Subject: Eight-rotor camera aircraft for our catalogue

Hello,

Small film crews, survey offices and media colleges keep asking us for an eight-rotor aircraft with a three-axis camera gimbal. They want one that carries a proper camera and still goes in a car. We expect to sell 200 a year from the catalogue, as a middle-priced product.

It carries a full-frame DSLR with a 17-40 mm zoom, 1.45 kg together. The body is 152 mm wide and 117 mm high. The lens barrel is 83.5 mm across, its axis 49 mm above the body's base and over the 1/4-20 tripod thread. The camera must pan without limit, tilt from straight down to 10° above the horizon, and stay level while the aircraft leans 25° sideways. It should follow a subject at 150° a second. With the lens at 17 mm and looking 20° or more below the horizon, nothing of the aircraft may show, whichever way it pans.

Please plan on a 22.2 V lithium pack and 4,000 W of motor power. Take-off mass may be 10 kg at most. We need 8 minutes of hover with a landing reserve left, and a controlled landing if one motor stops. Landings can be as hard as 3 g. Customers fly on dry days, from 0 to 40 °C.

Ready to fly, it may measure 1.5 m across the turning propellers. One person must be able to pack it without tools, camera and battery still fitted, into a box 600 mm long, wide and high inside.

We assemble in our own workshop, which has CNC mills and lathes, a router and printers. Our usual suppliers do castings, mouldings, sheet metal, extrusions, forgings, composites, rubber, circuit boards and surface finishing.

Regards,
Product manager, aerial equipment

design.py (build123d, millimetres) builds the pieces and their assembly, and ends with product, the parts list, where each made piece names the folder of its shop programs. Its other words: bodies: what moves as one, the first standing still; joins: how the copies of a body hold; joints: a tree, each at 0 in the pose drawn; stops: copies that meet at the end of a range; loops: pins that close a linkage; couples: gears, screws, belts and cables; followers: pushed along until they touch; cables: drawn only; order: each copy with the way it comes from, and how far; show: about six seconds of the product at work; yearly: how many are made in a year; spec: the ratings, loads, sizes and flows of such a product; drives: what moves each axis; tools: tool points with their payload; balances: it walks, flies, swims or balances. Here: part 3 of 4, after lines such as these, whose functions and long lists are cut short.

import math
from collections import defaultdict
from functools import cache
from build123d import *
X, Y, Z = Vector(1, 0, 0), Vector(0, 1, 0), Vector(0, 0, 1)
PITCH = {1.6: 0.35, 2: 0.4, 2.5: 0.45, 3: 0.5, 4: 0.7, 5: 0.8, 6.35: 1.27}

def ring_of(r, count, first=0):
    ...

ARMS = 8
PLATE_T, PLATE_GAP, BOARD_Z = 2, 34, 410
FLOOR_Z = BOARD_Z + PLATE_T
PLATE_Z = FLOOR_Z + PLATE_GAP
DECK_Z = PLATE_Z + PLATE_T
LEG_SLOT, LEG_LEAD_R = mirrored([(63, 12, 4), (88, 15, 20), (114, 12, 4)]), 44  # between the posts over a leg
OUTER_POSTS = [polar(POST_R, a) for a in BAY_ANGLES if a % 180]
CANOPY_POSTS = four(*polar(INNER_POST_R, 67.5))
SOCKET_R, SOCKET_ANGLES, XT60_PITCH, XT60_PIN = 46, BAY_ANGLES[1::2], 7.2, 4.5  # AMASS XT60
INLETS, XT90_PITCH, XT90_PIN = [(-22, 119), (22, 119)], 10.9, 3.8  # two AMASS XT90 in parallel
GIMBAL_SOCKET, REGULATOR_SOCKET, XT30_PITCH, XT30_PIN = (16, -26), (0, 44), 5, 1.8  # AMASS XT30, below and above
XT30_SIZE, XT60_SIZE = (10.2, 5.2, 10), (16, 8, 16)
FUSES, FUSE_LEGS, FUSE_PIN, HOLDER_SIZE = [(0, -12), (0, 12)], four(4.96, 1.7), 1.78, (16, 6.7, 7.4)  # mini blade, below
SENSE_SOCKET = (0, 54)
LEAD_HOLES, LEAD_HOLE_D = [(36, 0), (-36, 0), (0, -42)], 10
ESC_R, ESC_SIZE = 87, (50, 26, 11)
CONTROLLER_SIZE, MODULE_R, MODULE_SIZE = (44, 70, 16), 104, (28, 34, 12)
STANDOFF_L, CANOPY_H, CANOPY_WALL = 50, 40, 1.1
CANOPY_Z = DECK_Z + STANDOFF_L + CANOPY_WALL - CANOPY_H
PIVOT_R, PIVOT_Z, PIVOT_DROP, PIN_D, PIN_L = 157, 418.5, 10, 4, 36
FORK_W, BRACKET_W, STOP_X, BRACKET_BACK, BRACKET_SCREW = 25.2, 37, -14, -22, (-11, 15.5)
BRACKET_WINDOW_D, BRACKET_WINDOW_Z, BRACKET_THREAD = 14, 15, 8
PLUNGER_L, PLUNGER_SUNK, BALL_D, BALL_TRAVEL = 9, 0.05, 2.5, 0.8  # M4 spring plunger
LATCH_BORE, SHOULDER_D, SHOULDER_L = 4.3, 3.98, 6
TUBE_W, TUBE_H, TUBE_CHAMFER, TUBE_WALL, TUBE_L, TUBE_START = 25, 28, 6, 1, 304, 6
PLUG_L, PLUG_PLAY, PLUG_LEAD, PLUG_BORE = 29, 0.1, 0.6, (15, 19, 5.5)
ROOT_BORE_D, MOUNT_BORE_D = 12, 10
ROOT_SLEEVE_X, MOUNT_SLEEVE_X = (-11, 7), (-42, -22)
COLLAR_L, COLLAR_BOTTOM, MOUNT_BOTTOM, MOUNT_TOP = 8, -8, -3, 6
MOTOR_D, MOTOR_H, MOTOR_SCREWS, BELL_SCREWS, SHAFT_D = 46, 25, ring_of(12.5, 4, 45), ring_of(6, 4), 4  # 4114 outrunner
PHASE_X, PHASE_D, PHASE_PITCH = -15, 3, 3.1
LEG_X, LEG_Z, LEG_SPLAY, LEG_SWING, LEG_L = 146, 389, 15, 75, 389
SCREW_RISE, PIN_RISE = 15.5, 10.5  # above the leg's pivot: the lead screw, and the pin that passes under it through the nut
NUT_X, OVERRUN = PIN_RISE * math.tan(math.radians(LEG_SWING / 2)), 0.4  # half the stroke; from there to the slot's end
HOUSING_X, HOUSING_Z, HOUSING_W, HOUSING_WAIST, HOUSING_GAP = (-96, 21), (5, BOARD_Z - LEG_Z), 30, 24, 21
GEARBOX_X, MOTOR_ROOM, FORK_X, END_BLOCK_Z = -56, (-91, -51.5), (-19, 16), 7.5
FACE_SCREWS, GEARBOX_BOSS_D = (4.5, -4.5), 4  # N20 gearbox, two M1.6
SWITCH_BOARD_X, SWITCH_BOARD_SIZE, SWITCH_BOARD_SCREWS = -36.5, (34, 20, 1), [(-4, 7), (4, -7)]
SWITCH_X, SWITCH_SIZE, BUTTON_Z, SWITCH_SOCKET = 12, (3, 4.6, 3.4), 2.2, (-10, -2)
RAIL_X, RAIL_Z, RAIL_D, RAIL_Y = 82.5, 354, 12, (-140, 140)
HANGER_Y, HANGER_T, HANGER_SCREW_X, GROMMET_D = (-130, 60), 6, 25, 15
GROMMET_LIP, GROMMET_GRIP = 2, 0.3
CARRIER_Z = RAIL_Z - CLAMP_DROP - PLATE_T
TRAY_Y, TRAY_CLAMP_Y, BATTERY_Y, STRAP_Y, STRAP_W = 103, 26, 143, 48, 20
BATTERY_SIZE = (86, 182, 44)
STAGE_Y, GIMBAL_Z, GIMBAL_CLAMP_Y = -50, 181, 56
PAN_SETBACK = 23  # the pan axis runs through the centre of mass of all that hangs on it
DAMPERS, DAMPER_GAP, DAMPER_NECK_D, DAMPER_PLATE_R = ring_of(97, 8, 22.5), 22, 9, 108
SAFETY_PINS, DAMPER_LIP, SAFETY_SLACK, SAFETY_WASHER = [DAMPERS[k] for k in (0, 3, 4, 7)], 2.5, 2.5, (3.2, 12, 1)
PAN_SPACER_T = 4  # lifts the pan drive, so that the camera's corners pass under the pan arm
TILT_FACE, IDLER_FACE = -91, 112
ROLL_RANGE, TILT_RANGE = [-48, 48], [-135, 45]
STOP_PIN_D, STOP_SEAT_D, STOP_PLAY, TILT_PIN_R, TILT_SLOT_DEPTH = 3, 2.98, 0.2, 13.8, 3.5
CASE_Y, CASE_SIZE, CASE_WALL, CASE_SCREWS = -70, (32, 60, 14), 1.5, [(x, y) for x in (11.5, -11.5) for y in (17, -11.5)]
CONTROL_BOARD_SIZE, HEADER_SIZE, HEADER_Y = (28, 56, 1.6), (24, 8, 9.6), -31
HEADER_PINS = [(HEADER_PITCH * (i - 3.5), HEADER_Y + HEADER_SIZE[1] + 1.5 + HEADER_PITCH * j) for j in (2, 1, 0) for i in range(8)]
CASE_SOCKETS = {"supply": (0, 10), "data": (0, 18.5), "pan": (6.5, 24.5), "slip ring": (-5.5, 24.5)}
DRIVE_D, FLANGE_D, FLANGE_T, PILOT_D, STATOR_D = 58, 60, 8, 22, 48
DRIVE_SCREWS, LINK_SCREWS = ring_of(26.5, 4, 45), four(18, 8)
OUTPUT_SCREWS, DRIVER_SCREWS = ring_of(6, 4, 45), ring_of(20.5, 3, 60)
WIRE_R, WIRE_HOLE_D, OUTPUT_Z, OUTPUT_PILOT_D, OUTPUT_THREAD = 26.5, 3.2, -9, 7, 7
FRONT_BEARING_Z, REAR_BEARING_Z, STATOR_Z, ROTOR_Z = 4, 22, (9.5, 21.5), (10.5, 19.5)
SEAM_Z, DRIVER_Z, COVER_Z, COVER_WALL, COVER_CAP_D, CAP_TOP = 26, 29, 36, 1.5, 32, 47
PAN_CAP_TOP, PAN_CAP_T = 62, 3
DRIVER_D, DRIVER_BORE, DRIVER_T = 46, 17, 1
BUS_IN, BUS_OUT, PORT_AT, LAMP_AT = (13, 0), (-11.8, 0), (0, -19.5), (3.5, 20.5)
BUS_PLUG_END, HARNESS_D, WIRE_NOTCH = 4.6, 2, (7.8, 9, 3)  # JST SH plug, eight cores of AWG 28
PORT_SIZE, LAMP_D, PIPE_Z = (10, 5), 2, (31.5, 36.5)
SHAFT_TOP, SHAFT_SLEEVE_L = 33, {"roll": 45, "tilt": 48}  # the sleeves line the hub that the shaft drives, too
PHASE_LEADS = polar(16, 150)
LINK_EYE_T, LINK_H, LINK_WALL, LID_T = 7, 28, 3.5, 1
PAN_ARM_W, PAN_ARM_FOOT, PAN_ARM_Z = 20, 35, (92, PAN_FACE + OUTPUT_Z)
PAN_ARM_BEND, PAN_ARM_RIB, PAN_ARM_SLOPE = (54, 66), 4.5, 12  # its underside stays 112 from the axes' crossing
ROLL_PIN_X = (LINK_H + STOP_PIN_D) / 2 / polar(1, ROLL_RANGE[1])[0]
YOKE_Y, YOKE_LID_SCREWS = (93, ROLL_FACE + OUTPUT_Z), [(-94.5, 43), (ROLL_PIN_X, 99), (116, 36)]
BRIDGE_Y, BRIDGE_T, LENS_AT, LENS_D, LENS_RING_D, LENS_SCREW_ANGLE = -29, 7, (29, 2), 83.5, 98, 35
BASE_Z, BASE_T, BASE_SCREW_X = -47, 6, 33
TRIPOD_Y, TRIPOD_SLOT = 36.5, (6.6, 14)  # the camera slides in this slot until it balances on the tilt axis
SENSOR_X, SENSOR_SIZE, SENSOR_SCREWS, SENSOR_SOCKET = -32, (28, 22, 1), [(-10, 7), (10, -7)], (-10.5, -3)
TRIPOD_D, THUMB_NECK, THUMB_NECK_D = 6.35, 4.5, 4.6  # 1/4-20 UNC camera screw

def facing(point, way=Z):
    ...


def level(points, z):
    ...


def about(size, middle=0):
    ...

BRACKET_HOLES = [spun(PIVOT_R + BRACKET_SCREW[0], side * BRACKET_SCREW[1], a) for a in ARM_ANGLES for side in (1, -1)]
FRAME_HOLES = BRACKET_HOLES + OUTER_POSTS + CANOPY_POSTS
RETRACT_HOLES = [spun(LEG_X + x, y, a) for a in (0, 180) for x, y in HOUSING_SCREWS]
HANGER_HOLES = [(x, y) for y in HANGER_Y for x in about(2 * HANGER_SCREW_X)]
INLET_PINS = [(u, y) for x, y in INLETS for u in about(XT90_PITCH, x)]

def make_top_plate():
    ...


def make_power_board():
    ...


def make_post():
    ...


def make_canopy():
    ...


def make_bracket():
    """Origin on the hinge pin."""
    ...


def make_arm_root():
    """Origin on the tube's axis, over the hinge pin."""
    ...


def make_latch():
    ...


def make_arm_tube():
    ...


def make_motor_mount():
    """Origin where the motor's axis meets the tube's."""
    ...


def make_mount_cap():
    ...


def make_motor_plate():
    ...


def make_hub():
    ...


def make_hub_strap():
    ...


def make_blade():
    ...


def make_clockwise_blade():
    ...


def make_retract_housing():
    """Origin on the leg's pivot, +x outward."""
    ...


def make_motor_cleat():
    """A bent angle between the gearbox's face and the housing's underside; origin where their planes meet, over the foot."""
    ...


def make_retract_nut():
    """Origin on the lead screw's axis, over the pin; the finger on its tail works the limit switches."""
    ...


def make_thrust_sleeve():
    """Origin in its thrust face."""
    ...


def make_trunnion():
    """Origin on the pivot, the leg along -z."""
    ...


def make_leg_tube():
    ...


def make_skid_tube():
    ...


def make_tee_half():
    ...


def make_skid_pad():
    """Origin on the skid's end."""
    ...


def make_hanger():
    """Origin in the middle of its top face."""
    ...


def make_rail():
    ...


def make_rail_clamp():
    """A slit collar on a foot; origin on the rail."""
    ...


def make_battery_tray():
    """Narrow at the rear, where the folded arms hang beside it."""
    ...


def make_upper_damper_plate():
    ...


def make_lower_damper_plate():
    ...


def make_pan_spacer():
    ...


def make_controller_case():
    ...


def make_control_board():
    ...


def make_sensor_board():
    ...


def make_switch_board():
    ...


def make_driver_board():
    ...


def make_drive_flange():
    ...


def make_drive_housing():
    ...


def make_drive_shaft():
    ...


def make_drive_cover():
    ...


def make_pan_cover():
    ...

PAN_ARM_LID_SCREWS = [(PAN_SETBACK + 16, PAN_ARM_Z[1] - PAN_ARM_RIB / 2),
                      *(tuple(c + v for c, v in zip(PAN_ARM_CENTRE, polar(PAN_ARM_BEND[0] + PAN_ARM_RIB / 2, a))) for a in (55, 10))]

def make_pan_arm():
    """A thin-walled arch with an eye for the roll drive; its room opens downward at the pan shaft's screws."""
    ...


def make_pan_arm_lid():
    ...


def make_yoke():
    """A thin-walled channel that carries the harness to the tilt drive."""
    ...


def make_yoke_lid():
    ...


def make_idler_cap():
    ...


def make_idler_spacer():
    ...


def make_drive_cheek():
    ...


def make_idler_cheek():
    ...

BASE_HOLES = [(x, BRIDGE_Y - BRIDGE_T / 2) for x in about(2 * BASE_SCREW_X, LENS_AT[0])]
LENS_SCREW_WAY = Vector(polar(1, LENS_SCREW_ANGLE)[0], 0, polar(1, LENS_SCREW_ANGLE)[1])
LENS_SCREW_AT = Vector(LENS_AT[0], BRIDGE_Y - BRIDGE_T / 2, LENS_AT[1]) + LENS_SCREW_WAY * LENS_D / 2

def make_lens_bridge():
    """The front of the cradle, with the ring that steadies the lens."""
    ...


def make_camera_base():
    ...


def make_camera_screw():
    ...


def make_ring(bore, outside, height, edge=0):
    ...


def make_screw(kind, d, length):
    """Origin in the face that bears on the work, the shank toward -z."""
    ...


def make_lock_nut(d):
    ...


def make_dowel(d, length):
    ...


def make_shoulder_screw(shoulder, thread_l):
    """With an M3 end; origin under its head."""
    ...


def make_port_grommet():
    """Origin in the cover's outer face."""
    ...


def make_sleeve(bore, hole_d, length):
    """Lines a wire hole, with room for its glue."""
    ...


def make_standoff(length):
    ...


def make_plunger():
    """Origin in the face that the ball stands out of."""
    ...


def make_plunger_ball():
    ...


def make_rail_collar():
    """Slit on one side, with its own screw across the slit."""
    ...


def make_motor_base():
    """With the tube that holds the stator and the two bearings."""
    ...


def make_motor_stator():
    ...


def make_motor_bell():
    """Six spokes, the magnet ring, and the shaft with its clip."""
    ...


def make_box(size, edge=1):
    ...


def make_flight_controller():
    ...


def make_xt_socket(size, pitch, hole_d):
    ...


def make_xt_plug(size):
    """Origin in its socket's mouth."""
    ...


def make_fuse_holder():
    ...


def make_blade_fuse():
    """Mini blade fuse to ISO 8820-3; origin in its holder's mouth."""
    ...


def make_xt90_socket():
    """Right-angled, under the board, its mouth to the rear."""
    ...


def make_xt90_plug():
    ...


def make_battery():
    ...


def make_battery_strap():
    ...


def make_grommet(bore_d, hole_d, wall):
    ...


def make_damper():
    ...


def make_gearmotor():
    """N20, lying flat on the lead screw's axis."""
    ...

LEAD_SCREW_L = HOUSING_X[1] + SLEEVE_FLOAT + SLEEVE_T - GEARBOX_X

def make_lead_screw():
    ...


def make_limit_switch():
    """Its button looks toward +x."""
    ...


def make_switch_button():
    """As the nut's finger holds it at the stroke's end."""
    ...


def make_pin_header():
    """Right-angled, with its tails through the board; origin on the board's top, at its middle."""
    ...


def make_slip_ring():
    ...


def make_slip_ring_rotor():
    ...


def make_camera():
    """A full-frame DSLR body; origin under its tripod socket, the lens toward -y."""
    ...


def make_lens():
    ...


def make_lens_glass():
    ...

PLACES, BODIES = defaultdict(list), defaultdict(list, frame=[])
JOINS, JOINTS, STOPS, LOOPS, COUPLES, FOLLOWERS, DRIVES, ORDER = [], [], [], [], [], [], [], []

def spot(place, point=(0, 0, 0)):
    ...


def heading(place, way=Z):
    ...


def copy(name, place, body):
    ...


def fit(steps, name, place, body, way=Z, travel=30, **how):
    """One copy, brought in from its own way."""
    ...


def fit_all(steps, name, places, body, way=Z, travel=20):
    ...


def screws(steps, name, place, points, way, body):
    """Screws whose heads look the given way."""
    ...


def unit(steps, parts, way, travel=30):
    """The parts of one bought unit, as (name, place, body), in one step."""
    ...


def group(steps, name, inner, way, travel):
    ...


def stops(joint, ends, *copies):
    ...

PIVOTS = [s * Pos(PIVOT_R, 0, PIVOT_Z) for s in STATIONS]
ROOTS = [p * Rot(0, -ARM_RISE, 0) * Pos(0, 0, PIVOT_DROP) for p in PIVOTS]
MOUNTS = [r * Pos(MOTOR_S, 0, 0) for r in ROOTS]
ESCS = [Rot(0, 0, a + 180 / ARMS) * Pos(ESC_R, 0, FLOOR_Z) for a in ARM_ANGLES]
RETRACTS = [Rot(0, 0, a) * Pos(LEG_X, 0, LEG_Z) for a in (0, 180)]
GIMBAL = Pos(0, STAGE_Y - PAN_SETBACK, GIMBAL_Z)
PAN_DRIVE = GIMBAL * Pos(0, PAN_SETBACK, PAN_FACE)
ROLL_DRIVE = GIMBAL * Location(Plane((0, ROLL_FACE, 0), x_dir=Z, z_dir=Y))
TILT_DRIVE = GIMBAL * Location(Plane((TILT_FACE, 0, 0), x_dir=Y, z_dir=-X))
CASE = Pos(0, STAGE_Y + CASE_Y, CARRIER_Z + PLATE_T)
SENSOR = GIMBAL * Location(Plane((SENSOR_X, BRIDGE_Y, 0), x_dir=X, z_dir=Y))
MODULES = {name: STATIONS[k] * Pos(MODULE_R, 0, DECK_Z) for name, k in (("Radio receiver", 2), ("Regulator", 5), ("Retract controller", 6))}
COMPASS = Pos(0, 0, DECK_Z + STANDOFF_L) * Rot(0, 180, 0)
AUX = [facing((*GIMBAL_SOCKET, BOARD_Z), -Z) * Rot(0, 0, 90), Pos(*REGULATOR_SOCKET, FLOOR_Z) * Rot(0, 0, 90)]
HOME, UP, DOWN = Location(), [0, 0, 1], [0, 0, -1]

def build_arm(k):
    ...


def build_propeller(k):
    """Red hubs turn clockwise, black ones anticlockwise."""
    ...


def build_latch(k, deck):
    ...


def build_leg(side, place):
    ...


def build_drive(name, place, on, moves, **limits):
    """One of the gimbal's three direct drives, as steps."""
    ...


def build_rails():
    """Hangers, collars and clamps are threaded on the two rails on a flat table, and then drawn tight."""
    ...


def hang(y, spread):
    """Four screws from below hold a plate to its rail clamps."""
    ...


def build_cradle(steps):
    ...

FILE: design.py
def build_camera():
    steps, camera = [], GIMBAL * Pos(LENS_AT[0], TRIPOD_Y, BASE_Z)
    fit(steps, "Camera base", GIMBAL, "cradle")
    fit(steps, "Camera", camera, "cradle")
    fit(steps, "Camera screw", camera * Pos(0, 0, -BASE_T), "cradle", -Z)
    group(ORDER, "camera", steps, DOWN, 130)
    screws(ORDER, "Countersunk screw M3x12", GIMBAL, level(BASE_HOLES, BASE_Z - BASE_T), -Z, "cradle")
    mount = camera * facing((0, -40, LENS_AT[1] - BASE_Z), -Y)
    unit(ORDER, [("Lens", mount, "cradle"), ("Lens glass", mount, "cradle")], [0, -1, 0], 60)
    screws(ORDER, "Cap screw M3x10", GIMBAL, [LENS_SCREW_AT + LENS_SCREW_WAY * 10], LENS_SCREW_WAY, "cradle")


def build_gimbal():
    steps, top, boards, fork, stage = [], [], [], [], PAN_DRIVE * Pos(0, 0, -PAN_SPACER_T)
    fit(steps, "Lower damper plate", stage * Pos(0, 0, -PLATE_T), "frame")
    fit(steps, "Pan spacer", stage, "frame")
    group(steps, "pan drive", build_drive("pan", PAN_DRIVE, "frame", "pan arm"), UP, 30)
    screws(steps, "Button screw M3x12", stage, level(LINK_SCREWS, -PLATE_T), -Z, "frame")
    arch = fit(steps, "Pan arm", GIMBAL, "pan arm", -Z)
    screws(steps, "Button screw M2.5x10", PAN_DRIVE, level(OUTPUT_SCREWS, OUTPUT_Z - PAN_ARM_RIB), -Z, "pan arm")
    group(steps, "roll drive", build_drive("roll", ROLL_DRIVE, "pan arm", "yoke", range=ROLL_RANGE), [0, 1, 0], 30)
    screws(steps, "Countersunk screw M3x12", ROLL_DRIVE, level(LINK_SCREWS, -LINK_EYE_T), -Z, "pan arm")
    lid = GIMBAL * Location(Plane.YZ.offset(PAN_ARM_W / 2))
    # Both lids are bonded along their rims over the harness, which closes the two channels against twisting
    JOINS.append([fit(steps, "Pan arm lid", lid, "pan arm"), arch, "glue"])
    screws(steps, "Cap screw M2x5", lid, level(PAN_ARM_LID_SCREWS, LID_T), Z, "pan arm")
    yoke = fit(fork, "Yoke", GIMBAL, "yoke")
    for name, point, way in (("Roll stop pin", (ROLL_PIN_X, YOKE_Y[0], 0), Y), ("Tilt stop pin", (TILT_FACE, -TILT_PIN_R, 0), X)):
        JOINS.append([fit(fork, name, GIMBAL * facing(point, way), "yoke", travel=20), yoke, "press"])
    group(steps, "yoke", fork, [0, -1, 0], 30)
    stops("roll", ROLL_RANGE, "Roll stop pin-1", arch)
    screws(steps, "Button screw M2.5x8", ROLL_DRIVE, level(OUTPUT_SCREWS, OUTPUT_Z - LINK_WALL), -Z, "yoke")
    group(steps, "tilt drive", build_drive("tilt", TILT_DRIVE, "yoke", "cradle", range=TILT_RANGE), [-1, 0, 0], 30)
    screws(steps, "Countersunk screw M3x12", TILT_DRIVE, level(LINK_SCREWS, -LINK_EYE_T), -Z, "yoke")
    JOINS.append([fit(steps, "Yoke lid", GIMBAL * Pos(0, 0, LINK_H / 2), "yoke", travel=10), yoke, "glue"])
    screws(steps, "Cap screw M2x5", GIMBAL, level(YOKE_LID_SCREWS, LINK_H / 2 + LID_T), Z, "yoke")
    build_cradle(steps)
    dampers = fit_all(steps, "Damper", [stage * Pos(x, y, 0) for x, y in DAMPERS], "frame")
    fit(top, "Upper damper plate", Pos(0, STAGE_Y, CARRIER_Z), "frame")
    board = fit(boards, "Control board", CASE, "frame")
    JOINS.append([fit(boards, "Pin header", CASE * Pos(0, 0, CONTROL_BOARD_SIZE[2]), "frame"), board, "solder"])
    group(top, "control board", boards, UP, 20)
    fit(top, "Controller case", CASE, "frame")
    screws(top, "Cap screw M2x8", CASE, level(CASE_SCREWS, -PLATE_T), -Z, "frame")
    group(steps, "upper damper stage", top, UP, 60)
    lip, washer = PLATE_T + DAMPER_LIP, SAFETY_WASHER[2]
    for x, y in SAFETY_PINS:
        pin, low, high = [], stage * Pos(x, y, -lip - SAFETY_SLACK - washer), stage * Pos(x, y, DAMPER_GAP + lip)
        screws(pin, "Cap screw M3x40", low, [(0, 0, 0)], -Z, "frame")
        fit(pin, "Safety washer", low, "frame", travel=45)
        group(steps, f"safety pin at {x:.0f} {y:.0f}", pin, DOWN, 45)
        seat = fit(steps, "Safety washer", high, "frame", travel=10)
        nut = fit(steps, "Lock nut M3", high * Pos(0, 0, washer), "frame", travel=10)
        JOINS.extend([[seat, dampers[DAMPERS.index((x, y))], "rests"], [nut, seat, "rests"]])
    group(ORDER, "gimbal", steps, DOWN, 60)
    hang(STAGE_Y, GIMBAL_CLAMP_Y)


def build_aircraft():
    board = fit(ORDER, "Power board", Pos(0, 0, BOARD_Z), "frame")
    sockets = [Rot(0, 0, a) * Pos(SOCKET_R, 0, FLOOR_Z) for a in SOCKET_ANGLES]
    inlets, holders = [Pos(x, y, BOARD_Z) for x, y in INLETS], [Pos(x, y, BOARD_Z) * Rot(180, 0, 0) for x, y in FUSES]
    soldered = {"XT60": fit_all(ORDER, "XT60 socket", sockets, "frame"), "XT90": fit_all(ORDER, "XT90 socket", inlets, "frame", -Z),
                "XT30": [fit(ORDER, "XT30 socket", place, "frame") for place in AUX],
                "fuse": fit_all(ORDER, "Fuse holder", holders, "frame")}
    JOINS.extend([socket, board, "solder"] for some in soldered.values() for socket in some)

    def plug_in(name, places, kind, way=Z):
        JOINS.extend([fit(ORDER, name, place, "frame", way, 12), socket, "press"] for place, socket in zip(places, soldered[kind]))

    plug_in("Blade fuse", [place * Pos(0, 0, HOLDER_SIZE[2]) for place in holders], "fuse")
    fit_all(ORDER, "Lead grommet", [Pos(x, y, BOARD_Z + PLATE_T / 2) for x, y in LEAD_HOLES], "frame")
    fit_all(ORDER, "Post", [Pos(x, y, FLOOR_Z) for x, y in OUTER_POSTS + CANOPY_POSTS], "frame")
    for k in range(ARMS):
        build_arm(k)
    screws(ORDER, "Button screw M3x8", HOME, level(FRAME_HOLES, BOARD_Z), -Z, "frame")
    for side, place in zip(("right", "left"), RETRACTS):
        build_leg(side, place)
    build_rails()
    screws(ORDER, "Button screw M3x8", HOME, level(HANGER_HOLES, FLOOR_Z), Z, "frame")
    # Studded posts hold each retract to the power board and lead its moment up into the top plate
    fit_all(ORDER, "Leg post", [Pos(x, y, FLOOR_Z) for x, y in RETRACT_HOLES], "frame")
    # Speed controllers and avionics are stuck on with foam tape, and the plugs are held by their spring contacts
    JOINS.extend([esc, board, "glue"] for esc in fit_all(ORDER, "Speed controller", ESCS, "frame"))
    plug_in("XT60 plug", [s * Pos(0, 0, XT60_SIZE[2]) for s in sockets], "XT60")
    deck = fit(ORDER, "Top plate", Pos(0, 0, PLATE_Z), "frame")
    screws(ORDER, "Button screw M3x8", HOME, level(BRACKET_HOLES + OUTER_POSTS + RETRACT_HOLES, DECK_Z), Z, "frame")
    fit_all(ORDER, "Standoff", [Pos(x, y, DECK_Z) for x, y in CANOPY_POSTS], "frame")
    for k in range(ARMS):
        build_latch(k, deck)
    for name, place in {"Flight controller": Pos(0, 0, DECK_Z), **MODULES}.items():
        JOINS.append([fit(ORDER, name, place, "frame"), deck, "glue"])
    build_gimbal()
    plug_in("XT30 plug", [place * Pos(0, 0, XT30_SIZE[2]) for place in AUX], "XT30")
    roof = []
    canopy = fit(roof, "Canopy", Pos(0, 0, CANOPY_Z), "frame")
    JOINS.append([fit(roof, "Satellite receiver", COMPASS, "frame", travel=45), canopy, "glue"])
    group(ORDER, "canopy", roof, UP, 60)
    fit_all(ORDER, "Rubber washer", [Pos(x, y, CANOPY_Z + CANOPY_H) for x, y in CANOPY_POSTS], "frame")
    screws(ORDER, "Button screw M3x8", HOME, level(CANOPY_POSTS, CANOPY_Z + CANOPY_H + 0.8), Z, "frame")
    fit(ORDER, "Battery tray", Pos(0, TRAY_Y, CARRIER_Z), "frame", -Z)
    hang(TRAY_Y, TRAY_CLAMP_Y)
    battery = fit(ORDER, "Battery", Pos(0, BATTERY_Y, CARRIER_Z + PLATE_T), "frame", Y, 190)
    for y in about(2 * STRAP_Y, BATTERY_Y):
        strap = copy("Battery strap", Pos(0, y, CARRIER_Z + PLATE_T), "frame")
        ORDER.append({"put": [strap], "in_place": "tied"})
        JOINS.extend([strap, held, "tie"] for held in (battery, "Battery tray-1"))  # closed by hook and loop
    plug_in("XT90 plug", inlets, "XT90", Y)
    build_camera()
    for k in range(ARMS):
        build_propeller(k)


build_aircraft()

# Supply rails
#   22.2 V from the pack, through two pairs of 8 AWG and two XT90 in parallel (180 A, 360 A burst) to the power board's planes:
#     51 A in hover at 4,600 rpm; 171 A at the motors' rated torque, 7,100 rpm and 28 N a rotor; 228 A at their peak.
#     The pack's protection board guards its charging lead; only a 300 A fuse, for a short circuit, lies in the flight leads.
#   22.2 V, 43 A rated and 57 A peak from each of four 60 A XT60 sockets: two pairs of 14 AWG to two 40 A speed controllers;
#     three 16 AWG phases from each to its motor.
#   22.2 V, 3.9 A with all three drives stalled: a 4 A blade fuse under the power board, an XT30 and a PH plug to the gimbal controller.
#     There a 2 A fuse feeds the pan driver over two 1 A contacts a pole, and a 3 A fuse feeds slip ring, roll and tilt drivers and
#     sensor board over three 1 A contacts and three AWG 28 cores a pole. Each driver's shunt limits it to 1.3 A; a stall pauses it.
#   5.5 V, 5 A: a second 4 A blade fuse and XT30 to the regulator, for flight controller, satellite and radio receivers, and the
#     retract controller with its two gearmotors and four limit switches.
# Signals
#   The power board's divider (1 to 11) and shunts (12.5 mV an ampere) give the flight controller the pack's voltage and current
#   over the sense lead: it warns at 21.6 V or 7 Ah drawn, and lands by itself at 21 V or 8 Ah.
#   The flight controller gives each speed controller its throttle, the retract controller its command and the gimbal its attitude data.
#   The radio receiver's S.Bus goes to the flight controller and, for pan, tilt and shutter, to channel 7 of the gimbal's pin header.
#   Each gimbal driver reads its own ring magnet.
#   Controller, drivers and the sensor board with the shutter emitter share one CAN pair in the harness, each timed by its own
#   resonator. The harness is threaded before its plugs' housings go on.
# There is no brake and no stop button: the radio disarms the motors, and the two XT90 plugs cut all supply.
CABLES = []
# The phases lie in a loop behind each hinge, 43 longer than the straight way; folding the arm draws 34 of that.
FOLD_LOOP = [((-40, 34, 4), -Y), ((-49, 23, 9), -X), ((-60, 11.5, 9), -Y), ((-48, 0, 8.5), X), ((BRACKET_BACK, 0, 8.5), X)]
# Over a leg they first pass between its two outer posts and round one of them.
POST_LOOP = [((-22.5, 1, 29.5), X), ((-11, -10.5, 30.5), -Y), ((-22.5, -22, 32), -X)]


def via(place, point, way, body="frame"):
    return [body, spot(place, point), heading(place, Vector(way).normalized())]


def cable(d, colour, *points):
    CABLES.append({"d": d, "finish": f"{colour} rubber", "through": list(points)})


def rising(place, point, top=DECK_Z + 4):
    """Straight up from a terminal, through the deck."""
    x, y, _ = spot(place, point)
    return [via(place, point, Z), via(HOME, (x, y, top), Z)]


def backward(points):
    return [[body, point, [-v for v in way]] for body, point, way in reversed(points)]


def from_case(socket, height):
    return rising(CASE, (*CASE_SOCKETS[socket], CONTROL_BOARD_SIZE[2]), CARRIER_Z + height)


def arched(start, end, bend=10):
    """Level from the top of one upright run to the top of the next."""
    a, b = Vector(start[-1][1]), Vector(end[1])
    way = (b - a).normalized()
    return [*start, via(HOME, a + (way + Z) * bend, way), via(HOME, b + (Z - way) * bend, way), end]


def wire_rotors():
    top, port = ESC_SIZE[2], CONTROLLER_SIZE[2] - 4
    for k, (esc, pivot, root, mount) in enumerate(zip(ESCS, PIVOTS, ROOTS, MOUNTS)):
        arm, socket = f"arm {k + 1}", Rot(0, 0, SOCKET_ANGLES[(k - 1) // 2]) * Pos(SOCKET_R, 0, FLOOR_Z)
        for (u, v), y, colour in zip(ring_of(PHASE_PITCH / math.sqrt(3), 3, 90),
                                     (0, -PHASE_PITCH, PHASE_PITCH), ("yellow", "red", "black")):
            bundled = lambda place, point, way, body="frame": via(place, Vector(point) + Z.cross(way) * u + Z * v, way, body)
            loop = [bundled(pivot, point, way) for point, way in FOLD_LOOP]
            if k % 4 == 1:
                loop[:1] = [bundled(RETRACTS[k // 4], point, way) for point, way in POST_LOOP]
            cable(PHASE_D, colour, via(esc, (ESC_SIZE[0] / 2, y, 7), X), *loop,
                  bundled(root, (ROOT_SLEEVE_X[0], 0, 0), X, arm), bundled(root, (TUBE_START + PLUG_L, 0, 0), X, arm),
                  bundled(mount, (MOUNT_SLEEVE_X[1] - 2, 0, 0), X, arm), via(mount, (PHASE_X - 1, y, MOUNT_TOP + PLATE_T), Z, arm))
        for y, colour in zip(about(XT60_PITCH), ("black", "red")):
            cable(3.3, colour, *rising(esc, (-17, y, top)), *backward(rising(socket, (1.7 if k % 2 else -1.7, y, 24))))
        y = math.copysign(CONTROLLER_SIZE[1] / 2 - 6, spot(esc)[1] + 1)
        x = spot(esc)[0] / 6
        cable(1.5, "white", *rising(esc, (-6, 0, top), DECK_Z + 14), *backward(rising(HOME, (x, y, DECK_Z + port), DECK_Z + port + 6)))
    rear = BATTERY_Y + BATTERY_SIZE[1] / 2
    for (x, y), colour in zip(INLET_PINS, 2 * ("red", "black")):
        cable(6.4, colour, via(HOME, (x, y + 30, BOARD_Z - 7), Y), via(HOME, (x, rear, BOARD_Z - 7), Y),
              via(HOME, (x, rear + 24, BOARD_Z - 31), -Z), via(HOME, (x, rear, BOARD_Z - 55), -Y))


def wire_avionics():
    lid = MODULE_SIZE[2]
    terminal = lambda name, y=0: rising(MODULES[name], (-8, y, lid), DECK_Z + lid + 2)
    port = lambda x, y: rising(HOME, (x, y, DECK_Z + CONTROLLER_SIZE[2] - 4), DECK_Z + CONTROLLER_SIZE[2] + 1)
    for name, x, y in (("Radio receiver", 7, 29), ("Regulator", -7, 29), ("Retract controller", -7, -29)):
        cable(2, "black", *terminal(name), *backward(port(x, y)))
    cable(2, "black", via(COMPASS, (-7, -MODULE_SIZE[1] / 2, lid / 2), -Y), via(HOME, (7, -29, DECK_Z + 32), -Z), *backward(port(7, -29)))
    cable(1.8, "white", *rising(HOME, (*SENSE_SOCKET, FLOOR_Z), DECK_Z + CONTROLLER_SIZE[2] + 1), *backward(port(3, 29)))
    cable(2, "red", *terminal("Regulator", 10), *backward(terminal("Retract controller", -10)))
    cable(2.5, "red", *rising(AUX[1], (0, 0, 1.5 * XT30_SIZE[2]), DECK_Z + 10), *backward(terminal("Regulator", -10)))
    for place, y in zip(RETRACTS, (10, 5)):
        hole, socket = LEAD_HOLES[0][0] - LEG_X, (SWITCH_BOARD_X + SWITCH_SOCKET[0], SWITCH_SOCKET[1], HOUSING_Z[0] - SWITCH_BOARD_SIZE[2])
        above = lambda side, z: via(place, (LEG_LEAD_R - LEG_X, side, z - LEG_Z), -Z)
        down = lambda side: [*arched(terminal("Retract controller", y + side), above(side, DECK_Z + 14)),
                             above(side, PLATE_Z), via(place, (hole, side, FLOOR_Z - LEG_Z), -Z)]
        cable(1.8, "red", *down(1.2), via(place, (hole, 1.2, 8), -Z), via(place, (hole + 8, 1.2, 0), X), via(place, (-95, 1.2, 0), X),
              via(place, (-87.5, 1.2, 8), Z), via(place, (GEARBOX_X - 25, 1.2, SCREW_RISE - 1), X))
        cable(1.5, "white", *down(-1.2), via(place, (hole, -1.2, 6), -Z), via(place, (hole + 12, -1.2, -6), X),
              via(place, (socket[0] - 6, socket[1], -6), X), via(place, socket, Z))
    x, y = LEAD_HOLES[2]
    below = lambda side: [via(HOME, (side, y - 3, DECK_Z + 17), -Z), via(HOME, (side, y - 3, PLATE_Z), -Z),
                          via(HOME, (x + side, y, FLOOR_Z + 6), -Z), via(HOME, (x + side, y, BOARD_Z), -Z)]
    cable(2.5, "red", via(AUX[0], (0, 0, 1.5 * XT30_SIZE[2]), Z), via(HOME, (GIMBAL_SOCKET[0], -40, 384), -Y),
          via(HOME, (GIMBAL_SOCKET[0], -85, 384), -Y), *backward(from_case("supply", 34)))
    cable(2, "black", *port(-2, -29), *below(-1.8), *backward(from_case("data", 40)))
    channel = (HEADER_PINS[6][0], HEADER_Y + 0.5, CONTROL_BOARD_SIZE[2] + HEADER_SIZE[2] / 2)
    nose = Vector(spot(CASE, channel))
    cable(1.5, "black", *arched(terminal("Radio receiver", -10), below(1.8)[0], 14), *below(1.8)[1:], via(HOME, (5, y - 14, 396), -Y),
          via(HOME, (nose.X, -115, 378), (0, -2, -1)), via(HOME, nose + (0, -10, 12), -Z), via(CASE, channel, Y))


def wire_gimbal():
    board, d = DRIVER_Z + DRIVER_T, HARNESS_D
    cable(d, "black", *from_case("pan", 20), *backward(rising(PAN_DRIVE, (*PORT_AT, board), CARRIER_Z + 20)))
    cable(2.4, "black", *from_case("slip ring", 44), via(PAN_DRIVE, (0, 0, PAN_CAP_TOP + 4), -Z))
    into = lambda place, body: [via(place, (WIRE_R, 0, 2), Z, body), via(place, (WIRE_R, 0, SEAM_Z - 1), Z, body),
                                via(place, (WIRE_R - 6.5, 0, board + 1.5), -X, body),
                                via(place, (BUS_IN[0] + BUS_PLUG_END, 0, board + 1.5), -X, body)]
    out = lambda place, on, moves: [via(place, (*BUS_OUT, board), Z, on), via(place, (*BUS_OUT, COVER_Z + 2), Z, on),
                                    via(place, (BUS_OUT[0] / 2, 0, COVER_Z + 8), X, on),
                                    via(place, (0, 0, COVER_Z + 2), -Z, on), via(place, (0, 0, OUTPUT_Z), -Z, moves)]
    arch = [((0, PAN_SETBACK, PAN_ARM_Z[1]), -Z), ((0, PAN_SETBACK + 6.5, 111.5), Y), ((0, 55, 110.5), (0, 1, -0.1)),
            ((0, 97, 91.5), (0, 1, -1)), ((0, 115.5, 52), (0, 0.05, -1)), ((0, 111.5, 33.5), -Z)]
    cable(d, "black", via(PAN_DRIVE, (0, 0, DRIVER_Z), -Z, "pan arm"),
          *(via(GIMBAL, p, way, "pan arm") for p, way in arch), *into(ROLL_DRIVE, "pan arm"))
    channel = [((-7, 98.8, 0), -X), ((-56, 98.8, 0), -X), ((-90, 65, 0), -Y), ((-87.3, 42, 0), -Y), ((-87, 32.7, 0), -Y)]
    cable(d, "black", *out(ROLL_DRIVE, "pan arm", "yoke"), *(via(GIMBAL, p, way, "yoke") for p, way in channel), *into(TILT_DRIVE, "yoke"))
    cheek_way = [((-76, 0, 0), X), ((-70, -6, 0), -Y), ((-70, -11, 0), -Y), ((-63, -17, 0), X), ((-50, -17, 2), X)]
    cable(d, "black", *out(TILT_DRIVE, "yoke", "cradle"), *(via(GIMBAL, p, way, "cradle") for p, way in cheek_way),
          via(SENSOR, (*SENSOR_SOCKET, SENSOR_SIZE[2]), -Z, "cradle"))
    for place, body in ((PAN_DRIVE, "frame"), (ROLL_DRIVE, "pan arm"), (TILT_DRIVE, "yoke")):
        cable(2, "red", via(place, (*PHASE_LEADS, STATOR_Z[1]), Z, body), via(place, (*PHASE_LEADS, DRIVER_Z), Z, body))


wire_rotors()
wire_avionics()
wire_gimbal()

if __name__ == "__main__":
    assembly = Compound(children=[
        *[place * make_top_plate() for place in PLACES["Top plate"]],  # Top plate
        *[place * make_power_board() for place in PLACES["Power board"]],  # Power board
        *[place * make_post() for place in PLACES["Post"]],  # Post
        *[place * make_canopy() for place in PLACES["Canopy"]],  # Canopy
        *[place * make_bracket() for place in PLACES["Hinge bracket"]],  # Hinge bracket
        *[place * make_arm_root() for place in PLACES["Arm root"]],  # Arm root
        *[place * make_latch() for place in PLACES["Latch"]],  # Latch
        *[place * make_arm_tube() for place in PLACES["Arm tube"]],  # Arm tube
        *[place * make_motor_mount() for place in PLACES["Orange mount"]],  # Orange mount
        *[place * make_motor_mount() for place in PLACES["Black mount"]],  # Black mount
        *[place * make_mount_cap() for place in PLACES["Red cap"]],  # Red cap
        *[place * make_mount_cap() for place in PLACES["Black cap"]],  # Black cap
        *[place * make_motor_plate() for place in PLACES["Motor plate"]],  # Motor plate
        *[place * make_hub() for place in PLACES["Red hub"]],  # Red hub
        *[place * make_hub() for place in PLACES["Black hub"]],  # Black hub
        *[place * make_hub_strap() for place in PLACES["Red strap"]],  # Red strap
        *[place * make_hub_strap() for place in PLACES["Black strap"]],  # Black strap
        *[place * make_blade() for place in PLACES["Anticlockwise blade"]],  # Anticlockwise blade
        *[place * make_clockwise_blade() for place in PLACES["Clockwise blade"]],  # Clockwise blade
        *[place * make_retract_housing() for place in PLACES["Retract housing"]],  # Retract housing
        *[place * make_retract_nut() for place in PLACES["Retract nut"]],  # Retract nut
        *[place * make_motor_cleat() for place in PLACES["Motor cleat"]],  # Motor cleat
        *[place * make_thrust_sleeve() for place in PLACES["Thrust sleeve"]],  # Thrust sleeve
        *[place * make_trunnion() for place in PLACES["Trunnion"]],  # Trunnion
        *[place * make_switch_board() for place in PLACES["Switch board"]],  # Switch board
        *[place * make_leg_tube() for place in PLACES["Leg tube"]],  # Leg tube
        *[place * make_skid_tube() for place in PLACES["Skid tube"]],  # Skid tube
        *[place * make_tee_half() for place in PLACES["Tee half"]],  # Tee half
        *[place * make_skid_pad() for place in PLACES["Red pad"]],  # Red pad
        *[place * make_skid_pad() for place in PLACES["Black pad"]],  # Black pad
        *[place * make_hanger() for place in PLACES["Rail hanger"]],  # Rail hanger
        *[place * make_rail() for place in PLACES["Rail"]],  # Rail
        *[place * make_rail_clamp() for place in PLACES["Rail clamp"]],  # Rail clamp
        *[place * make_battery_tray() for place in PLACES["Battery tray"]],  # Battery tray
        *[place * make_upper_damper_plate() for place in PLACES["Upper damper plate"]],  # Upper damper plate
        *[place * make_lower_damper_plate() for place in PLACES["Lower damper plate"]],  # Lower damper plate
        *[place * make_pan_spacer() for place in PLACES["Pan spacer"]],  # Pan spacer
        *[place * make_controller_case() for place in PLACES["Controller case"]],  # Controller case
        *[place * make_control_board() for place in PLACES["Control board"]],  # Control board
        *[place * make_drive_flange() for place in PLACES["Drive flange"]],  # Drive flange
        *[place * make_drive_housing() for place in PLACES["Drive housing"]],  # Drive housing
        *[place * make_drive_shaft() for place in PLACES["Drive shaft"]],  # Drive shaft
        *[place * make_drive_cover() for place in PLACES["Drive cover"]],  # Drive cover
        *[place * make_pan_cover() for place in PLACES["Pan cover"]],  # Pan cover
        *[place * make_driver_board() for place in PLACES["Driver board"]],  # Driver board
        *[place * make_pan_arm() for place in PLACES["Pan arm"]],  # Pan arm
        *[place * make_pan_arm_lid() for place in PLACES["Pan arm lid"]],  # Pan arm lid
        *[place * make_yoke() for place in PLACES["Yoke"]],  # Yoke
        *[place * make_yoke_lid() for place in PLACES["Yoke lid"]],  # Yoke lid
        *[place * make_idler_cap() for place in PLACES["Idler cap"]],  # Idler cap
        *[place * make_idler_spacer() for place in PLACES["Idler spacer"]],  # Idler spacer
        *[place * make_drive_cheek() for place in PLACES["Drive cheek"]],  # Drive cheek
        *[place * make_idler_cheek() for place in PLACES["Idler cheek"]],  # Idler cheek
        *[place * make_lens_bridge() for place in PLACES["Lens bridge"]],  # Lens bridge
        *[place * make_camera_base() for place in PLACES["Camera base"]],  # Camera base
        *[place * make_sensor_board() for place in PLACES["Sensor board"]],  # Sensor board
        *[place * make_camera_screw() for place in PLACES["Camera screw"]],  # Camera screw
        *[place * make_standoff(STANDOFF_L) for place in PLACES["Standoff"]],  # Standoff
        *[place * make_standoff(PLATE_GAP) for place in PLACES["Leg post"]],  # Leg post
        *[place * make_plunger() for place in PLACES["Plunger"]],  # Plunger
        *[place * make_plunger_ball() for place in PLACES["Plunger ball"]],  # Plunger ball
        *[place * make_rail_collar() for place in PLACES["Rail collar"]],  # Rail collar
        *[place * make_ring(*SAFETY_WASHER) for place in PLACES["Safety washer"]],  # Safety washer
        *[place * make_motor_base() for place in PLACES["Motor base"]],  # Motor base
        *[place * make_motor_stator() for place in PLACES["Motor stator"]],  # Motor stator
        *[place * make_ring(SHAFT_D + 0.02, 9, 4) for place in PLACES["Motor bearing"]],  # Motor bearing
        *[place * make_motor_bell() for place in PLACES["Motor bell"]],  # Motor bell
        *[place * make_box(ESC_SIZE) for place in PLACES["Speed controller"]],  # Speed controller
        *[place * make_flight_controller() for place in PLACES["Flight controller"]],  # Flight controller
        *[place * make_box(MODULE_SIZE) for place in PLACES["Satellite receiver"]],  # Satellite receiver
        *[place * make_box(MODULE_SIZE) for place in PLACES["Radio receiver"]],  # Radio receiver
        *[place * make_box(MODULE_SIZE) for place in PLACES["Regulator"]],  # Regulator
        *[place * make_box(MODULE_SIZE) for place in PLACES["Retract controller"]],  # Retract controller
        *[place * make_xt_socket(XT30_SIZE, XT30_PITCH, XT30_PIN) for place in PLACES["XT30 socket"]],  # XT30 socket
        *[place * make_xt_plug(XT30_SIZE) for place in PLACES["XT30 plug"]],  # XT30 plug
        *[place * make_fuse_holder() for place in PLACES["Fuse holder"]],  # Fuse holder
        *[place * make_blade_fuse() for place in PLACES["Blade fuse"]],  # Blade fuse
        *[place * make_xt_socket(XT60_SIZE, XT60_PITCH, XT60_PIN) for place in PLACES["XT60 socket"]],  # XT60 socket
        *[place * make_xt_plug(XT60_SIZE) for place in PLACES["XT60 plug"]],  # XT60 plug
        *[place * make_xt90_socket() for place in PLACES["XT90 socket"]],  # XT90 socket
        *[place * make_xt90_plug() for place in PLACES["XT90 plug"]],  # XT90 plug
        *[place * make_battery() for place in PLACES["Battery"]],  # Battery
        *[place * make_battery_strap() for place in PLACES["Battery strap"]],  # Battery strap
        *[place * make_ring(3.2, 8, 1) for place in PLACES["Rubber washer"]],  # Rubber washer
        *[place * make_grommet(7, LEAD_HOLE_D, PLATE_T) for place in PLACES["Lead grommet"]],  # Lead grommet
        *[place * make_grommet(RAIL_D - GROMMET_GRIP, GROMMET_D, HANGER_T) for place in PLACES["Grommet"]],  # Grommet
        *[place * make_damper() for place in PLACES["Damper"]],  # Damper
        *[place * make_gearmotor() for place in PLACES["Gearmotor"]],  # Gearmotor
        *[place * make_lead_screw() for place in PLACES["Lead screw"]],  # Lead screw
        *[place * make_limit_switch() for place in PLACES["Limit switch"]],  # Limit switch
        *[place * make_switch_button() for place in PLACES["Switch button"]],  # Switch button
        *[place * make_shoulder_screw(HOUSING_W, 5) for place in PLACES["Leg pivot"]],  # Leg pivot
        *[place * make_sleeve(4, 5, SHAFT_SLEEVE_L["roll"]) for place in PLACES["Shaft sleeve"]],  # Shaft sleeve
        *[place * make_sleeve(4, 5, SHAFT_SLEEVE_L["tilt"]) for place in PLACES["Cheek sleeve"]],  # Cheek sleeve
        *[place * make_port_grommet() for place in PLACES["Port grommet"]],  # Port grommet
        *[place * make_dowel(LAMP_D - 0.04, PIPE_Z[1] - PIPE_Z[0]) for place in PLACES["Light pipe"]],  # Light pipe
        *[place * make_shoulder_screw(SHOULDER_L, 4.5) for place in PLACES["Latch screw"]],  # Latch screw
        *[place * make_sleeve(11, BRACKET_WINDOW_D, 7.5) for place in PLACES["Bracket sleeve"]],  # Bracket sleeve
        *[place * make_sleeve(10, ROOT_BORE_D, 18) for place in PLACES["Root sleeve"]],  # Root sleeve
        *[place * make_sleeve(8, MOUNT_BORE_D, 20) for place in PLACES["Mount sleeve"]],  # Mount sleeve
        *[place * make_sleeve(2.4, WIRE_HOLE_D, SEAM_Z) for place in PLACES["Harness sleeve"]],  # Harness sleeve
        *[place * make_ring(6.3, 12, 0.5) for place in PLACES["Blade spring"]],  # Blade spring
        *[place * make_pin_header() for place in PLACES["Pin header"]],  # Pin header
        *[place * make_ring(30, STATOR_D - 0.04, STATOR_Z[1] - STATOR_Z[0], 0.5) for place in PLACES["Drive stator"]],  # Drive stator
        *[place * make_ring(16, 29, ROTOR_Z[1] - ROTOR_Z[0], 0.3) for place in PLACES["Drive rotor"]],  # Drive rotor
        *[place * make_ring(10, 15, 3, 0.3) for place in PLACES["Encoder magnet"]],  # Encoder magnet
        *[place * make_ring(17.2, 20.6, 0.5) for place in PLACES["Preload spring"]],  # Preload spring
        *[place * make_slip_ring() for place in PLACES["Slip ring"]],  # Slip ring
        *[place * make_slip_ring_rotor() for place in PLACES["Slip ring rotor"]],  # Slip ring rotor
        *[place * make_camera() for place in PLACES["Camera"]],  # Camera
        *[place * make_lens() for place in PLACES["Lens"]],  # Lens
        *[place * make_lens_glass() for place in PLACES["Lens glass"]],  # Lens glass
        *[place * make_dowel(PIN_D, PIN_L) for place in PLACES["Hinge pin"]],  # Hinge pin
        *[place * make_dowel(PIN_D, HOUSING_W) for place in PLACES["Nut pin"]],  # Nut pin
        *[place * make_dowel(STOP_PIN_D, 20) for place in PLACES["Roll stop pin"]],  # Roll stop pin
        *[place * make_dowel(STOP_PIN_D, 12) for place in PLACES["Tilt stop pin"]],  # Tilt stop pin
        *[place * make_ring(5, 8.5, 5, 0.3) for place in PLACES["Bearing 625 inner"]],  # Bearing 625 inner
        *[place * make_ring(8.6, 16, 5, 0.3) for place in PLACES["Bearing 625 outer"]],  # Bearing 625 outer
        *[place * make_ring(12, 14.9, 5, 0.3) for place in PLACES["Bearing 6801 inner"]],  # Bearing 6801 inner
        *[place * make_ring(15.0, 21, 5, 0.3) for place in PLACES["Bearing 6801 outer"]],  # Bearing 6801 outer
        *[place * make_ring(17, 19.9, 5, 0.3) for place in PLACES["Bearing 6803 inner"]],  # Bearing 6803 inner
        *[place * make_ring(20.0, 26, 5, 0.3) for place in PLACES["Bearing 6803 outer"]],  # Bearing 6803 outer
        *[place * make_screw("ISO7380", 2.5, 10) for place in PLACES["Button screw M2.5x10"]],  # Button screw M2.5x10
        *[place * make_screw("ISO7380", 2.5, 12) for place in PLACES["Button screw M2.5x12"]],  # Button screw M2.5x12
        *[place * make_screw("ISO7380", 2.5, 6) for place in PLACES["Button screw M2.5x6"]],  # Button screw M2.5x6
        *[place * make_screw("ISO7380", 2.5, 8) for place in PLACES["Button screw M2.5x8"]],  # Button screw M2.5x8
        *[place * make_screw("ISO7380", 3, 12) for place in PLACES["Button screw M3x12"]],  # Button screw M3x12
        *[place * make_screw("ISO7380", 3, 14) for place in PLACES["Button screw M3x14"]],  # Button screw M3x14
        *[place * make_screw("ISO7380", 3, 35) for place in PLACES["Button screw M3x35"]],  # Button screw M3x35
        *[place * make_screw("ISO7380", 3, 5) for place in PLACES["Button screw M3x5"]],  # Button screw M3x5
        *[place * make_screw("ISO7380", 3, 6) for place in PLACES["Button screw M3x6"]],  # Button screw M3x6
        *[place * make_screw("ISO7380", 3, 8) for place in PLACES["Button screw M3x8"]],  # Button screw M3x8
        *[place * make_screw("ISO7380", 4, 8) for place in PLACES["Button screw M4x8"]],  # Button screw M4x8
        *[place * make_screw("ISO4762", 1.6, 3) for place in PLACES["Cap screw M1.6x3"]],  # Cap screw M1.6x3
        *[place * make_screw("ISO4762", 2.5, 25) for place in PLACES["Cap screw M2.5x25"]],  # Cap screw M2.5x25
        *[place * make_screw("ISO4762", 2.5, 35) for place in PLACES["Cap screw M2.5x35"]],  # Cap screw M2.5x35
        *[place * make_screw("ISO4762", 2, 12) for place in PLACES["Cap screw M2x12"]],  # Cap screw M2x12
        *[place * make_screw("ISO4762", 2, 5) for place in PLACES["Cap screw M2x5"]],  # Cap screw M2x5
        *[place * make_screw("ISO4762", 2, 8) for place in PLACES["Cap screw M2x8"]],  # Cap screw M2x8
        *[place * make_screw("ISO4762", 3, 10) for place in PLACES["Cap screw M3x10"]],  # Cap screw M3x10
        *[place * make_screw("ISO4762", 3, 40) for place in PLACES["Cap screw M3x40"]],  # Cap screw M3x40
        *[place * make_screw("ISO4762", 3, 8) for place in PLACES["Cap screw M3x8"]],  # Cap screw M3x8
        *[place * make_screw("ISO4762", 5, 16) for place in PLACES["Cap screw M5x16"]],  # Cap screw M5x16
        *[place * make_screw("ISO10642", 3, 12) for place in PLACES["Countersunk screw M3x12"]],  # Countersunk screw M3x12
        *[place * make_lock_nut(2.5) for place in PLACES["Lock nut M2.5"]],  # Lock nut M2.5
        *[place * make_lock_nut(3) for place in PLACES["Lock nut M3"]],  # Lock nut M3
    ])

LAMINATE = "phenolic laminate"
ALLOY, SHEET = "aluminium 6061-T6", "aluminium 5052-H32"
NYLON = "PA6-GF30"
ANODISED, CARBON, BLACK, RED, YELLOW = "#1d1e22 anodised aluminium", "#26282c plastic", "black plastic", "#ee2a1e plastic", "yellow plastic"
OUTRUNNER = "brushless outrunner motor 4114, 340 rpm/V, 22.2 V, 500 W"
RETRACT_MOTOR = "N20 gear motor 6 V 100:1, 310 rpm, with M4 lead screw cut to length"
TORQUE_MOTOR = "frameless torque motor 48 x 12, 24 V, 17 ohms, 0.3 N m"
MICROSWITCH = "side-push microswitch 12 V 50 mA, body 3 x 4.6 x 3.4, trips after 0.3 of its 1.2 travel"
PLUNGER = "spring plunger M4 x 9 with ball, 12 to 22 N, stainless"
SLIP_RING, ZOOM = "capsule slip ring 12.4 mm, 12 ways of 2 A", "zoom lens 17-40 mm f/4"


def thread(d, start, end, male=False):
    return {"male": male, "d": d, "pitch": PITCH[d], "from": start, "to": end}


def made(folder, material, finish, threads=()):
    return {"folder": folder, "material": material, "finish": finish, **({"threads": threads} if threads else {})}


def bought(name, finish, grams, threads=()):
    return {"bought": name, "finish": finish, "grams": grams, **({"threads": threads} if threads else {})}


def standoff_threads(length):
    return [thread(3, (0, 0, 0), (0, 0, -7), True), thread(3, (0, 0, length), (0, 0, length - 8))]


def soft(name, grams):
    return {**bought(name, "black rubber", grams), "material": "rubber"}


def spin(turns):
    return {f"rotor {k + 1}": 360 * turns * (-1) ** k for k in range(ARMS)}


def legs(share):
    return {f"{side} nut": round(2 * NUT_X, 2) * share for side in ("left", "right")}


product = {
    "name": "Folding eight-rotor camera aircraft with three-axis gimbal",
    "yearly": 200,
    # Thrust sleeves and screws go in with medium thread locker, but for those with a lock nut and the two that hold the camera.
    "pieces": {
        "Top plate": made("top_plate", LAMINATE, "#26272a plastic"),
        "Power board": made("power_board", "FR4", "black plastic"),
        "Post": made("post", ALLOY, ANODISED),
        "Canopy": made("canopy", "ASA", "#8b8f99 plastic"),
        "Hinge bracket": made("bracket", ALLOY, ANODISED),
        "Arm root": made("arm_root", ALLOY, ANODISED),
        "Latch": made("latch", NYLON, RED),
        "Arm tube": made("arm_tube", LAMINATE, CARBON),
        "Orange mount": made("motor_mount", ALLOY, "#f2791a anodised aluminium"),
        "Black mount": made("motor_mount", ALLOY, ANODISED),
        "Red cap": made("mount_cap", NYLON, RED),
        "Black cap": made("mount_cap", NYLON, BLACK),
        "Motor plate": made("motor_plate", LAMINATE, CARBON),
        "Red hub": made("hub", ALLOY, "#d8182e anodised aluminium"),
        "Black hub": made("hub", ALLOY, ANODISED),
        "Red strap": made("hub_strap", SHEET, "#d8182e anodised aluminium"),
        "Black strap": made("hub_strap", SHEET, ANODISED),
        "Anticlockwise blade": made("blade", NYLON, "#2b2b30 plastic"),
        "Clockwise blade": made("clockwise_blade", NYLON, "#2b2b30 plastic"),
        "Retract housing": made("retract_housing", ALLOY, ANODISED),
        "Retract nut": made("retract_nut", "brass C360", "brass"),
        "Motor cleat": made("motor_cleat", SHEET, ANODISED),
        "Thrust sleeve": made("thrust_sleeve", "brass C360", "brass"),
        "Trunnion": made("trunnion", "aluminium 7075-T6", ANODISED),
        "Switch board": made("switch_board", "FR4", "green plastic"),
        "Leg tube": made("leg_tube", LAMINATE, CARBON),
        "Skid tube": made("skid_tube", ALLOY, ANODISED),
        "Tee half": made("tee_half", NYLON, BLACK),
        "Red pad": made("skid_pad", "rubber EPDM", "#f0281e rubber"),
        "Black pad": made("skid_pad", "rubber EPDM", "black rubber"),
        "Rail hanger": made("hanger", ALLOY, ANODISED),
        "Rail": made("rail", LAMINATE, CARBON),
        "Rail clamp": made("rail_clamp", ALLOY, ANODISED),
        "Battery tray": made("battery_tray", LAMINATE, CARBON),
        "Upper damper plate": made("upper_damper_plate", LAMINATE, CARBON),
        "Lower damper plate": made("lower_damper_plate", LAMINATE, CARBON),
        "Pan spacer": made("pan_spacer", LAMINATE, CARBON),
        "Controller case": made("controller_case", ALLOY, ANODISED),
        "Control board": made("control_board", "FR4", "green plastic"),
        "Drive flange": made("drive_flange", ALLOY, ANODISED),
        "Drive housing": made("drive_housing", ALLOY, ANODISED),
        "Drive shaft": made("drive_shaft", "aluminium 7075-T6", "aluminium"),
        "Drive cover": made("drive_cover", ALLOY, ANODISED),
        "Pan cover": made("pan_cover", ALLOY, ANODISED),
        "Driver board": made("driver_board", "FR4", "green plastic"),
        "Pan arm": made("pan_arm", ALLOY, ANODISED),
        "Pan arm lid": made("pan_arm_lid", SHEET, ANODISED),
        "Yoke": made("yoke", ALLOY, ANODISED),
        "Yoke lid": made("yoke_lid", SHEET, ANODISED),
        "Idler cap": made("idler_cap", ALLOY, ANODISED),
        "Idler spacer": made("idler_spacer", ALLOY, "aluminium"),
        "Drive cheek": made("drive_cheek", ALLOY, ANODISED),
        "Idler cheek": made("idler_cheek", ALLOY, ANODISED),
        "Lens bridge": made("lens_bridge", ALLOY, ANODISED),
        "Camera base": made("camera_base", ALLOY, ANODISED),
        "Sensor board": made("sensor_board", "FR4", "green plastic"),
        "Camera screw": made("camera_screw", "aluminium 7075-T6", ANODISED, [thread(TRIPOD_D, (0, 0, THUMB_NECK), (0, 0, 11), True)]),
        "Standoff": bought("hexagon standoff M3, male and female", "aluminium", 3, standoff_threads(STANDOFF_L)),
        "Leg post": bought("hexagon standoff M3 x 34, male and female, steel", "blackened steel", 6.8, standoff_threads(PLATE_GAP)),
        "Plunger": bought(PLUNGER, "steel", 0.6, [thread(4, (0, 0, 0), (0, 0, -PLUNGER_L), True)]),
        "Plunger ball": bought(PLUNGER, "steel", 0.06),
        "Rail collar": bought("slit clamp collar 12 x 25 x 8 with M3 screw, aluminium", ANODISED, 9),
        "Safety washer": bought("large washer 3.2 x 12 x 1, stainless", "blackened steel", 0.8),
        "Motor base": bought(OUTRUNNER, ANODISED, 18, [thread(3, (x, y, 0), (x, y, 4)) for x, y in MOTOR_SCREWS]),
        "Motor stator": bought(OUTRUNNER, "copper", 76),
        "Motor bearing": bought(OUTRUNNER, "steel", 1),
        "Motor bell": bought(OUTRUNNER, ANODISED, 56, [thread(3, (x, y, MOTOR_H), (x, y, MOTOR_H - 6)) for x, y in BELL_SCREWS]),
        "Speed controller": bought("brushless speed controller 6S 40 A", BLACK, 26),
        "Flight controller": bought("flight controller 5 V, 14 outputs, with inertial sensors, barometer and battery monitor input",
                                    "dark grey plastic", 38),
        "Satellite receiver": bought("GNSS receiver with compass 5 V", BLACK, 20),
        "Radio receiver": bought("radio receiver 2.4 GHz 5 V, S.Bus", BLACK, 12),
        "Regulator": bought("switching regulator 6S to 5.5 V 5 A", BLACK, 20),
        "Retract controller": bought("retract controller 5.5 V, two bridges of 1.5 A", BLACK, 10),
        "XT30 socket": bought("XT30 board socket 15 A", BLACK, 1),
        "XT30 plug": bought("XT30 plug 15 A", BLACK, 1),
        "Fuse holder": bought("board holder for a mini blade fuse, 20 A", BLACK, 1.5),
        "Blade fuse": bought("mini blade fuse 4 A 32 V", "#e58fb0 plastic", 0.6),
        "XT60 socket": bought("XT60 board socket 60 A", YELLOW, 4),
        "XT60 plug": bought("XT60 plug 60 A", YELLOW, 4),
        "XT90 socket": bought("XT90 right-angle board socket 90 A, 180 A burst", BLACK, 9),
        "XT90 plug": bought("XT90 anti-spark plug 90 A, 180 A burst", BLACK, 9),
        "Battery": bought("lithium polymer battery 6S 22.2 V 10 Ah 25C, two XT90 leads, "
                          "with charge protection board, thermistor and 300 A fuse", "dark grey plastic", 1500),
        "Battery strap": {**bought("hook-and-loop strap 20 mm", "black fabric", 6), "material": "fabric"},
        "Rubber washer": soft("rubber washer 3.2 x 8 x 1", 0.1),
        "Lead grommet": soft("rubber grommet 7 x 10 x 2", 0.4),
        "Grommet": soft("rubber grommet 11.7 x 15 x 6", 1),
        "Damper": {**bought("silicone damper ball 19 x 22", "#3aa5e8 rubber", 4), "material": "silicone"},
        "Gearmotor": bought(RETRACT_MOTOR, "steel", 10, [thread(1.6, (0, y, 0), (-2.5, y, 0)) for y in FACE_SCREWS]),
        "Lead screw": bought(RETRACT_MOTOR, "steel", 7, [thread(4, (0, 0, 1), (0, 0, LEAD_SCREW_L), True)]),
        "Limit switch": bought(MICROSWITCH, BLACK, 0.2),
        "Switch button": bought(MICROSWITCH, "white plastic", 0.02),

        "Leg pivot": bought("shoulder screw 4 x 30, M3, brass-plated steel", "brass", 3.7,
                            [thread(3, (0, 0, -HOUSING_W), (0, 0, -HOUSING_W - 5), True)]),
        "Shaft sleeve": soft("rubber sleeve 4 x 5, cut 45", 0.4),
        "Cheek sleeve": soft("rubber sleeve 4 x 5, cut 48", 0.4),
        "Port grommet": soft("oval rubber grommet 10 x 5", 0.1),
        "Light pipe": {**bought("light pipe 2 x 5, frosted tip", "clear", 0.02), "material": "acrylic"},
        "Latch screw": bought("shoulder screw DIN 923 M3 x 6", "steel", 1.3,
                              [thread(3, (0, 0, -SHOULDER_L), (0, 0, -SHOULDER_L - 4.5), True)]),
        "Bracket sleeve": soft("rubber sleeve 11 x 14, cut 7.5", 0.5),
        "Root sleeve": soft("rubber sleeve 10 x 12, cut 18", 0.7),
        "Mount sleeve": soft("rubber sleeve 8 x 10, cut 20", 0.6),
        "Harness sleeve": soft("rubber sleeve 2.4 x 3.2, cut 26", 0.1),
        "Blade spring": bought("wave spring washer 6.3 x 12, two waves, 0.9 free, 70 N/mm", "steel", 0.13),
        "Pin header": bought("shrouded right-angle pin header 3 x 8, 2.54 mm, through-hole", RED, 3),
        "Drive stator": bought(TORQUE_MOTOR, "copper", 75),
        "Drive rotor": bought(TORQUE_MOTOR, "steel", 28),
        "Encoder magnet": bought("ring magnet 15 x 10 x 3, magnetised across", "steel", 2),
        "Preload spring": bought("wave washer for a 21 mm bearing, 1.5 free, 20 N/mm", "steel", 0.3),
        "Slip ring": bought(SLIP_RING, BLACK, 8),
        "Slip ring rotor": bought(SLIP_RING, BLACK, 2),
        "Camera": bought("full-frame DSLR body", "#232326 plastic", 950, [thread(TRIPOD_D, (0, 0, 0), (0, 0, 6.5))]),
        "Lens": bought(ZOOM, BLACK, 440),
        "Lens glass": bought(ZOOM, "#101820 plastic", 60),
        "Hinge pin": bought("hardened dowel pin ISO 8734 4 m6 x 36, stainless", "steel", 3.5),
        "Nut pin": bought("hardened dowel pin ISO 8734 4 m6 x 30, stainless", "steel", 2.9),
        "Roll stop pin": {"bought": "ISO2338 3x20"},
        "Tilt stop pin": {"bought": "ISO2338 3x12"},
        "Bearing 625 inner": {"bought": "BEARING 625"},
        "Bearing 625 outer": {"bought": "BEARING 625"},
        "Bearing 6801 inner": {"bought": "BEARING 6801"},
        "Bearing 6801 outer": {"bought": "BEARING 6801"},
        "Bearing 6803 inner": {"bought": "BEARING 6803"},
        "Bearing 6803 outer": {"bought": "BEARING 6803"},
        "Button screw M2.5x10": {"bought": "ISO7380 M2.5x10"},
        "Button screw M2.5x12": {"bought": "ISO7380 M2.5x12"},
        "Button screw M2.5x6": {"bought": "ISO7380 M2.5x6"},
        "Button screw M2.5x8": {"bought": "ISO7380 M2.5x8"},
        "Button screw M3x12": {"bought": "ISO7380 M3x12"},
        "Button screw M3x14": {"bought": "ISO7380 M3x14"},
        "Button screw M3x35": {"bought": "ISO7380 M3x35"},
        "Button screw M3x5": {"bought": "ISO7380 M3x5", "finish": "stainless steel"},
        "Button screw M3x6": {"bought": "ISO7380 M3x6"},
        "Button screw M3x8": {"bought": "ISO7380 M3x8", "finish": "stainless steel"},
        "Button screw M4x8": {"bought": "ISO7380 M4x8"},
        "Cap screw M1.6x3": {"bought": "ISO4762 M1.6x3", "finish": "blackened steel"},
        "Cap screw M2.5x25": {"bought": "ISO4762 M2.5x25", "finish": "blackened steel"},
        "Cap screw M2.5x35": {"bought": "ISO4762 M2.5x35", "finish": "blackened steel"},
        "Cap screw M2x12": {"bought": "ISO4762 M2x12", "finish": "blackened steel"},
        "Cap screw M2x5": {"bought": "ISO4762 M2x5", "finish": "blackened steel"},
        "Cap screw M2x8": {"bought": "ISO4762 M2x8", "finish": "blackened steel"},
        "Cap screw M3x10": {"bought": "ISO4762 M3x10", "finish": "blackened steel"},
        "Cap screw M3x40": {"bought": "ISO4762 M3x40", "finish": "blackened steel"},
